# Mounting bracket for M18 barrel sensors

**Who needs it and why**
- Machine builders and maintenance fitters fix photoelectric and inductive sensors to frames, conveyor sides and aluminium profiles.
- They need a bracket that holds the sensor parallel to the mounting face and lets them aim it.
- It is a catalogue accessory, sold alone.

**Must mate with**
- Sensor: threaded M18 x 1 barrel with its own two thin nuts (24 mm across flats, 27.7 mm across corners, 4 mm thick). Both nuts need full support.
- Machine: a flat face or T-slot profile, with the customer's M4 cap screws and 9 mm washers.

**Setting**
- Swivel the beam at least 15° each way, parallel to the mounting face.
- As another way of mounting, shift the sensor at least 10 mm sideways.
- The fixing screws can be reached with the sensor fitted.

**Loads**
- A hand's pull or push of 100 N along the sensor axis leaves no permanent bend and doesn't shift the setting, in either way of mounting.

**Limits**
- Fits within 40 mm wide, 40 mm high and 25 mm deep.
- No more than 25 g, since some brackets ride on moving slides.

**Environment**
- Indoors, -25 to 70 °C, without rusting in normal factory air.
- Edges safe for hands and cables.

**Business**
- 50,000 a year.
- A cheap product: cost decides between designs that work.
- We are a general metalware firm with machining, sheet-metal work, presses, welding and a tool room. Regular suppliers do mouldings, castings, extrusions and surface treatment.

---

## What the brief asks of the metal

The sensor itself weighs little; the hand that grabs it sets the strength. A force of 100 N on an axis some 20 mm above the machine gives about 2 N m, which must reach two small screws. The rest is a question of room: a 27.7 mm nut, screw heads and slots all have to share a small piece.

## Decisions

**1. Hold the sensor by its own nuts.**
A moulded ring that pinches the barrel would fit: an 18 mm bore with 5 mm walls and an 8 mm screw lug is about 36 mm wide. But it needs an extra screw, and its grip relies on stress in plastic that relaxes at 70 °C. The sensor already brings two nuts. A plain hole in a flat plate lets them clamp it, and the plate squares the barrel.

**2. One sheet, bent once.**
The nuts need an upright plate and the screws need a flat foot. A sawn aluminium angle gives both, but each length must then be handled again to make its openings. A steel strip can be pierced, bent and parted in one tool. The bracket is therefore one L-shaped piece, 35 mm wide, 35 mm high and 20 mm deep.

**3. Swivel about the middle of the foot.**
The simple choice is a round hole for one screw and a curved slot for the other. With screws 25 mm apart, 15° each way puts the slot's end centres 6.5 mm either side of its middle. Add the 2.15 mm slot end and a 2 mm web on both sides, then 4 mm for the bend, and the foot is 25.2 mm deep: over the limit. Screws 20 mm apart would bring it to 22.7 mm, which fits but takes more steel. Two curved slots on one 25 mm circle halve that travel. They also leave the middle free for a straight slot, which gives the sideways shift on one screw.

**4. Fit the slots to the foot.**
- All slots are 4.3 mm wide, for M4 with fine clearance.
- The common centre is 12 mm from the back face, midway along the flat part of the foot (4 to 20 mm).
- The straight slot has 12 mm between end centres, so it is 16.3 mm long.
- The curved slots need at least one sheet thickness of metal on each side. That puts their radius between 12.3 and 13.35 mm. At 12.5 mm the webs are 2.2 mm inside and 2.85 mm outside.
- The swivel is 17° each way. This leaves 2.2 mm to the bend and to the front edge; 20° would leave only 1.6 mm.

**5. Place the sensor low, with its nut clear of the bend.**
The inside of the bend ends 4 mm above the underside, and the nut's corner reaches 13.85 mm from the axis, so the axis can't be below 17.85 mm. At 20 mm the nut clears the bend by 2.15 mm. The top corners are R15, with centres level with the axis, so no outer edge comes closer to the axis than 15 mm and the nut is fully backed. The 18.5 mm hole passes the barrel with 0.5 mm of clearance.

**6. Mild steel S235, 2 mm thick.**
- The moment at mid-thickness of the foot is 100 N x 19 mm = 1,900 N mm.
- At the bend: 1,900 / (35 x 2² / 6) = 81 MPa.
- Where the curved slots narrow the foot to 26.1 mm: 1,900 / (26.1 x 2² / 6) = 109 MPa, against a yield strength of 235 MPa. On the line of the screws all three slots together leave only 10.1 mm, but at mid-swivel the washers clamp the foot to the machine there.
- That takes the moment as spread over the whole width. If it entered only through the metal under the two washers, 18 mm less two slots of 4.4 mm, it would give 1,900 / (9.2 x 2² / 6) = 310 MPa, above yield. At mid-swivel the true value lies between; at full swivel the washer nearer the bend takes the larger share. Both need a test. A soft drawing steel with 140 MPa assured would leave too little for this.
- In 1.5 mm sheet the 109 MPa becomes 197 MPa, which leaves little for an uneven spread.
- In 3 mm sheet the bracket weighs about 29 g, over the limit. In 2.5 mm it weighs nearly 25 g, and the 2.2 mm webs become thinner than the sheet, so the foot would have to grow.

**7. Let friction hold the setting.**
An M4 screw at 2.5 N m clamps with about 2.5 / (0.2 x 0.004) = 3.1 kN. With friction of 0.15, two screws resist about 930 N of sliding. The washers are needed: a bare 7 mm head over a 4.3 mm slot has 10.4 mm² of contact, or about 300 MPa. A 9 mm washer brings that down to about 117 MPa.

## Making it from strip

Laser cutting and a press brake would suit a few hundred. At 50,000 a year, a progressive die pays for itself and removes the handling.

- **Strip:** 57 mm wide, fed 56 mm at a time. The bend lies across the rolling direction, which lowers the risk of cracks.
- **Pierced flat:** the sensor hole and the straight slot, which stay 6.75 and 5.85 mm clear of the bend.
- **Bent:** inside radius 2 mm, one thickness. A larger radius would use up flat foot that the slots need.
- **Pierced after bending:** the curved slots. At 2.2 mm from the bend they would be pulled out of shape if pierced first. The upright's face is 4.2 mm from them, which leaves room for the punch.
- **Parted:** tabs to the carrier rails are cut last. Shallow bypass notches where cuts meet prevent slivers.
- **Tumbled:** this takes the burrs off every edge, with media too large to lodge in the slots.
- **Barrel zinc plated, about 8 µm:** done last, so that cut edges are covered. Stainless steel would cost more than indoor use justifies.

Nothing is bought in except strip and plating. Screws, washers, nuts and sensor are the customer's.

## Fitting it to a machine

1. Set two M4 threads or slot nuts 25 mm apart, or one for the straight slot.
2. Fit the foot with screws and washers. Leave the two swivel screws finger tight, but tighten a screw in the straight slot now.
3. Run one nut onto the barrel, pass the barrel through the hole and add the second nut.
4. Set the projection and tighten the nuts against each other with two spanners.
5. Swivel until the signal is steady, then tighten the screws in turn.

## Check against the brief

| Target | Verdict |
|---|---|
| 40 x 40 x 25 mm | Met: 35 x 35 x 20 mm |
| 25 g | Met: 2,550 mm³ x 7.85 g/cm³ = 20 g |
| Sensor parallel to the mounting face | Met as drawn: the plate stands at 90° to the foot, and ISO 2768-K allows it 0.4 mm out of square |
| Nuts fully supported | Met: 15 mm of plate around the axis at the least, 13.85 mm needed |
| M4 screws and washers | Met, with a flaw at full swivel: one washer overlaps the start of the bend by 0.3 mm, where the surface has risen about 0.02 mm, and the other overhangs the front edge by as much. At the 15° asked for, both lie flat as drawn: 8 - 12.5 sin 15° - 4.5 - 0.15 = 0.1 mm to spare |
| Swivel 15° each way | Met: 17° |
| Shift 10 mm | Met: 12 mm |
| Screws reachable with sensor fitted | Met for swivelling: at full swivel a 3 mm key passes the barrel by 11.95 - 9 - 1.73 = 1.2 mm and the front nut by 8.35 - 6 - 1.73 = 0.6 mm. Missed for sliding: a barrel over the foot covers that screw. Before release, the buyer must agree to an M4 hexagon-head screw there instead of the cap screw, turned from the front with a spanner, or the sliding mount needs a new layout. The model doesn't have either change yet |
| 100 N, no permanent bend | To be tested. Spread over the whole foot, the sum is 109 MPa. If only the metal at the washers carried the moment, it would pass yield: 310 MPa on two screws, and 1,900 / (9 x 2² / 6) = 317 MPa on one screw in the straight slot. The real spread is wider, but the stress it gives must be worked out before release, at full swivel too. If that passes 235 MPa, the steel must change, say to S355MC with 355 MPa, which still takes the 2 mm bend |
| 100 N, setting holds | To be tested. At an assumed friction of 0.15, one screw resists about 465 N and two about 930 N. At the end of the slide the pull also twists the foot about its one screw, with 100 N x 6 mm = 600 N mm |
| Indoor air, -25 to 70 °C | Rust to be tested; the temperatures don't trouble zinc-plated steel |
| Safe edges | To be checked after tumbling |
| Cheap | Not costed; about 40% of the strip ends up in the piece |

Two trade-offs remain. A 100 N pull at the top edge instead of the axis gives 3,400 / 17.4 = 195 MPa even when spread over the whole foot, so it may well leave a bend. There is also no rib or gusset: a hard knock bends the fold for good. That spares the sensor and costs a cheap bracket.

design.py (build123d, millimetres) builds the pieces and their assembly, and ends with product, the parts list, where each made piece names the folder of its shop programs. Its other words: bodies: what moves as one, the first standing still; order: each copy with the way it comes from, and how far; stands: false if it is held, hung or bolted down; mounted: what a wall, door or bench holds; yearly: how many are made in a year; spec: the ratings, loads, sizes and flows of such a product; tolerances: datums, sizes and fits that matter, by piece.

FILE: design.py
"""Right-angle mounting bracket for M18 barrel sensors: one stamped, zinc-plated steel piece."""
from build123d import *


# Sheet
MATERIAL = "mild steel S235"  # grade
WIDTH = 35
HEIGHT = 35
DEPTH = 20
THICKNESS = 2
BEND_R = 2  # inside

# Upright
TOP_R = 15
SENSOR_D = 18.5  # clears an M18 x 1 sensor barrel, IEC 60947-5-2
SENSOR_Z = 20  # sensor axis above the mounting face

# Foot
FOOT_R = 5
SLOT_W = 4.3  # clears M4 screws, ISO 273 fine
PIVOT = 12  # from the back face to the common centre of the three slots
SLIDE = 12  # travel of a screw in the straight slot
SWIVEL_D = 25  # distance between the screws in the curved slots
SWIVEL = 17  # degrees each way


def make_bracket():
    """The origin is under the middle of the back face; the foot points to -y."""
    with BuildPart() as bracket:
        # Angle section with its bend; back and underside are plain
        with BuildSketch(Plane.YZ) as section:
            Rectangle(DEPTH, THICKNESS, align=(Align.MAX, Align.MIN))
            Rectangle(THICKNESS, HEIGHT, align=(Align.MAX, Align.MIN))
            fillet(section.vertices().sort_by_distance((-THICKNESS, THICKNESS, 0))[0], BEND_R)
            fillet(section.vertices().sort_by_distance((0, 0, 0))[0], BEND_R + THICKNESS)
        extrude(amount=WIDTH / 2, both=True)

        # Corners of the upright and of the foot
        # The die leaves shallow bypass notches in the side edges, which are drawn plain here
        fillet(bracket.edges().filter_by(Axis.Y).group_by(Axis.Z)[-1], TOP_R)
        fillet(bracket.edges().filter_by(Axis.Z).group_by(Axis.Y)[0], FOOT_R)

        # Sensor hole
        with Locations(Plane.XZ * Pos(0, SENSOR_Z)):
            Hole(SENSOR_D / 2)

        # A straight slot to slide on, between two curved slots to swivel on
        with BuildSketch(Plane.XY.shift_origin((0, -PIVOT, 0))):
            SlotCenterToCenter(SLIDE, SLOT_W)
            with BuildLine():
                screw_path = CenterArc((0, 0), SWIVEL_D / 2, -SWIVEL, 2 * SWIVEL)
            with PolarLocations(0, 2):
                SlotArc(screw_path, SLOT_W)
        extrude(amount=THICKNESS, mode=Mode.SUBTRACT)
    return bracket.part


if __name__ == "__main__":
    assembly = Compound(children=[
        Location((0, 0, 0)) * make_bracket(),  # Bracket-1
    ])

product = {
    "name": "M18 sensor mounting bracket",
    "yearly": 50000,
    "pieces": {"Bracket": {"folder": "bracket", "material": MATERIAL, "finish": "zinc steel"}},
    # The foot swivels or slides on the host machine's M4 screws until they are tightened; here it is fixed
    "bodies": {"bracket": ["Bracket-1"]},
    "order": [{"put": ["Bracket-1"]}],
    "stands": False,
    "mounted": ["Bracket-1"],
    "tolerances": {"Bracket": {
        "general": "ISO 2768-mK",
        "datums": [[0, -PIVOT / 2, 0], [WIDTH / 3, 0, SENSOR_Z], [WIDTH / 2, -PIVOT, THICKNESS / 2]],
        "features": [{"at": [0, -THICKNESS / 2, SENSOR_Z], "size": [-0.1, 0.1], "position": 0.6}],
    }},
    "spec": {
        "size": [WIDTH, DEPTH, HEIGHT],
        "grams": 20,
        "celsius": [-25, 70],
        "mates": [["Bracket-1", "sensor bracket M18"]],
        # A hand's pull on the sensor or its cable; the nut spreads it round the hole, here it acts at one point
        "loads": [{"on": "Bracket-1", "newtons": 100, "way": [0, 1, 0], "at": [0, -THICKNESS, SENSOR_Z]}],
    },
}
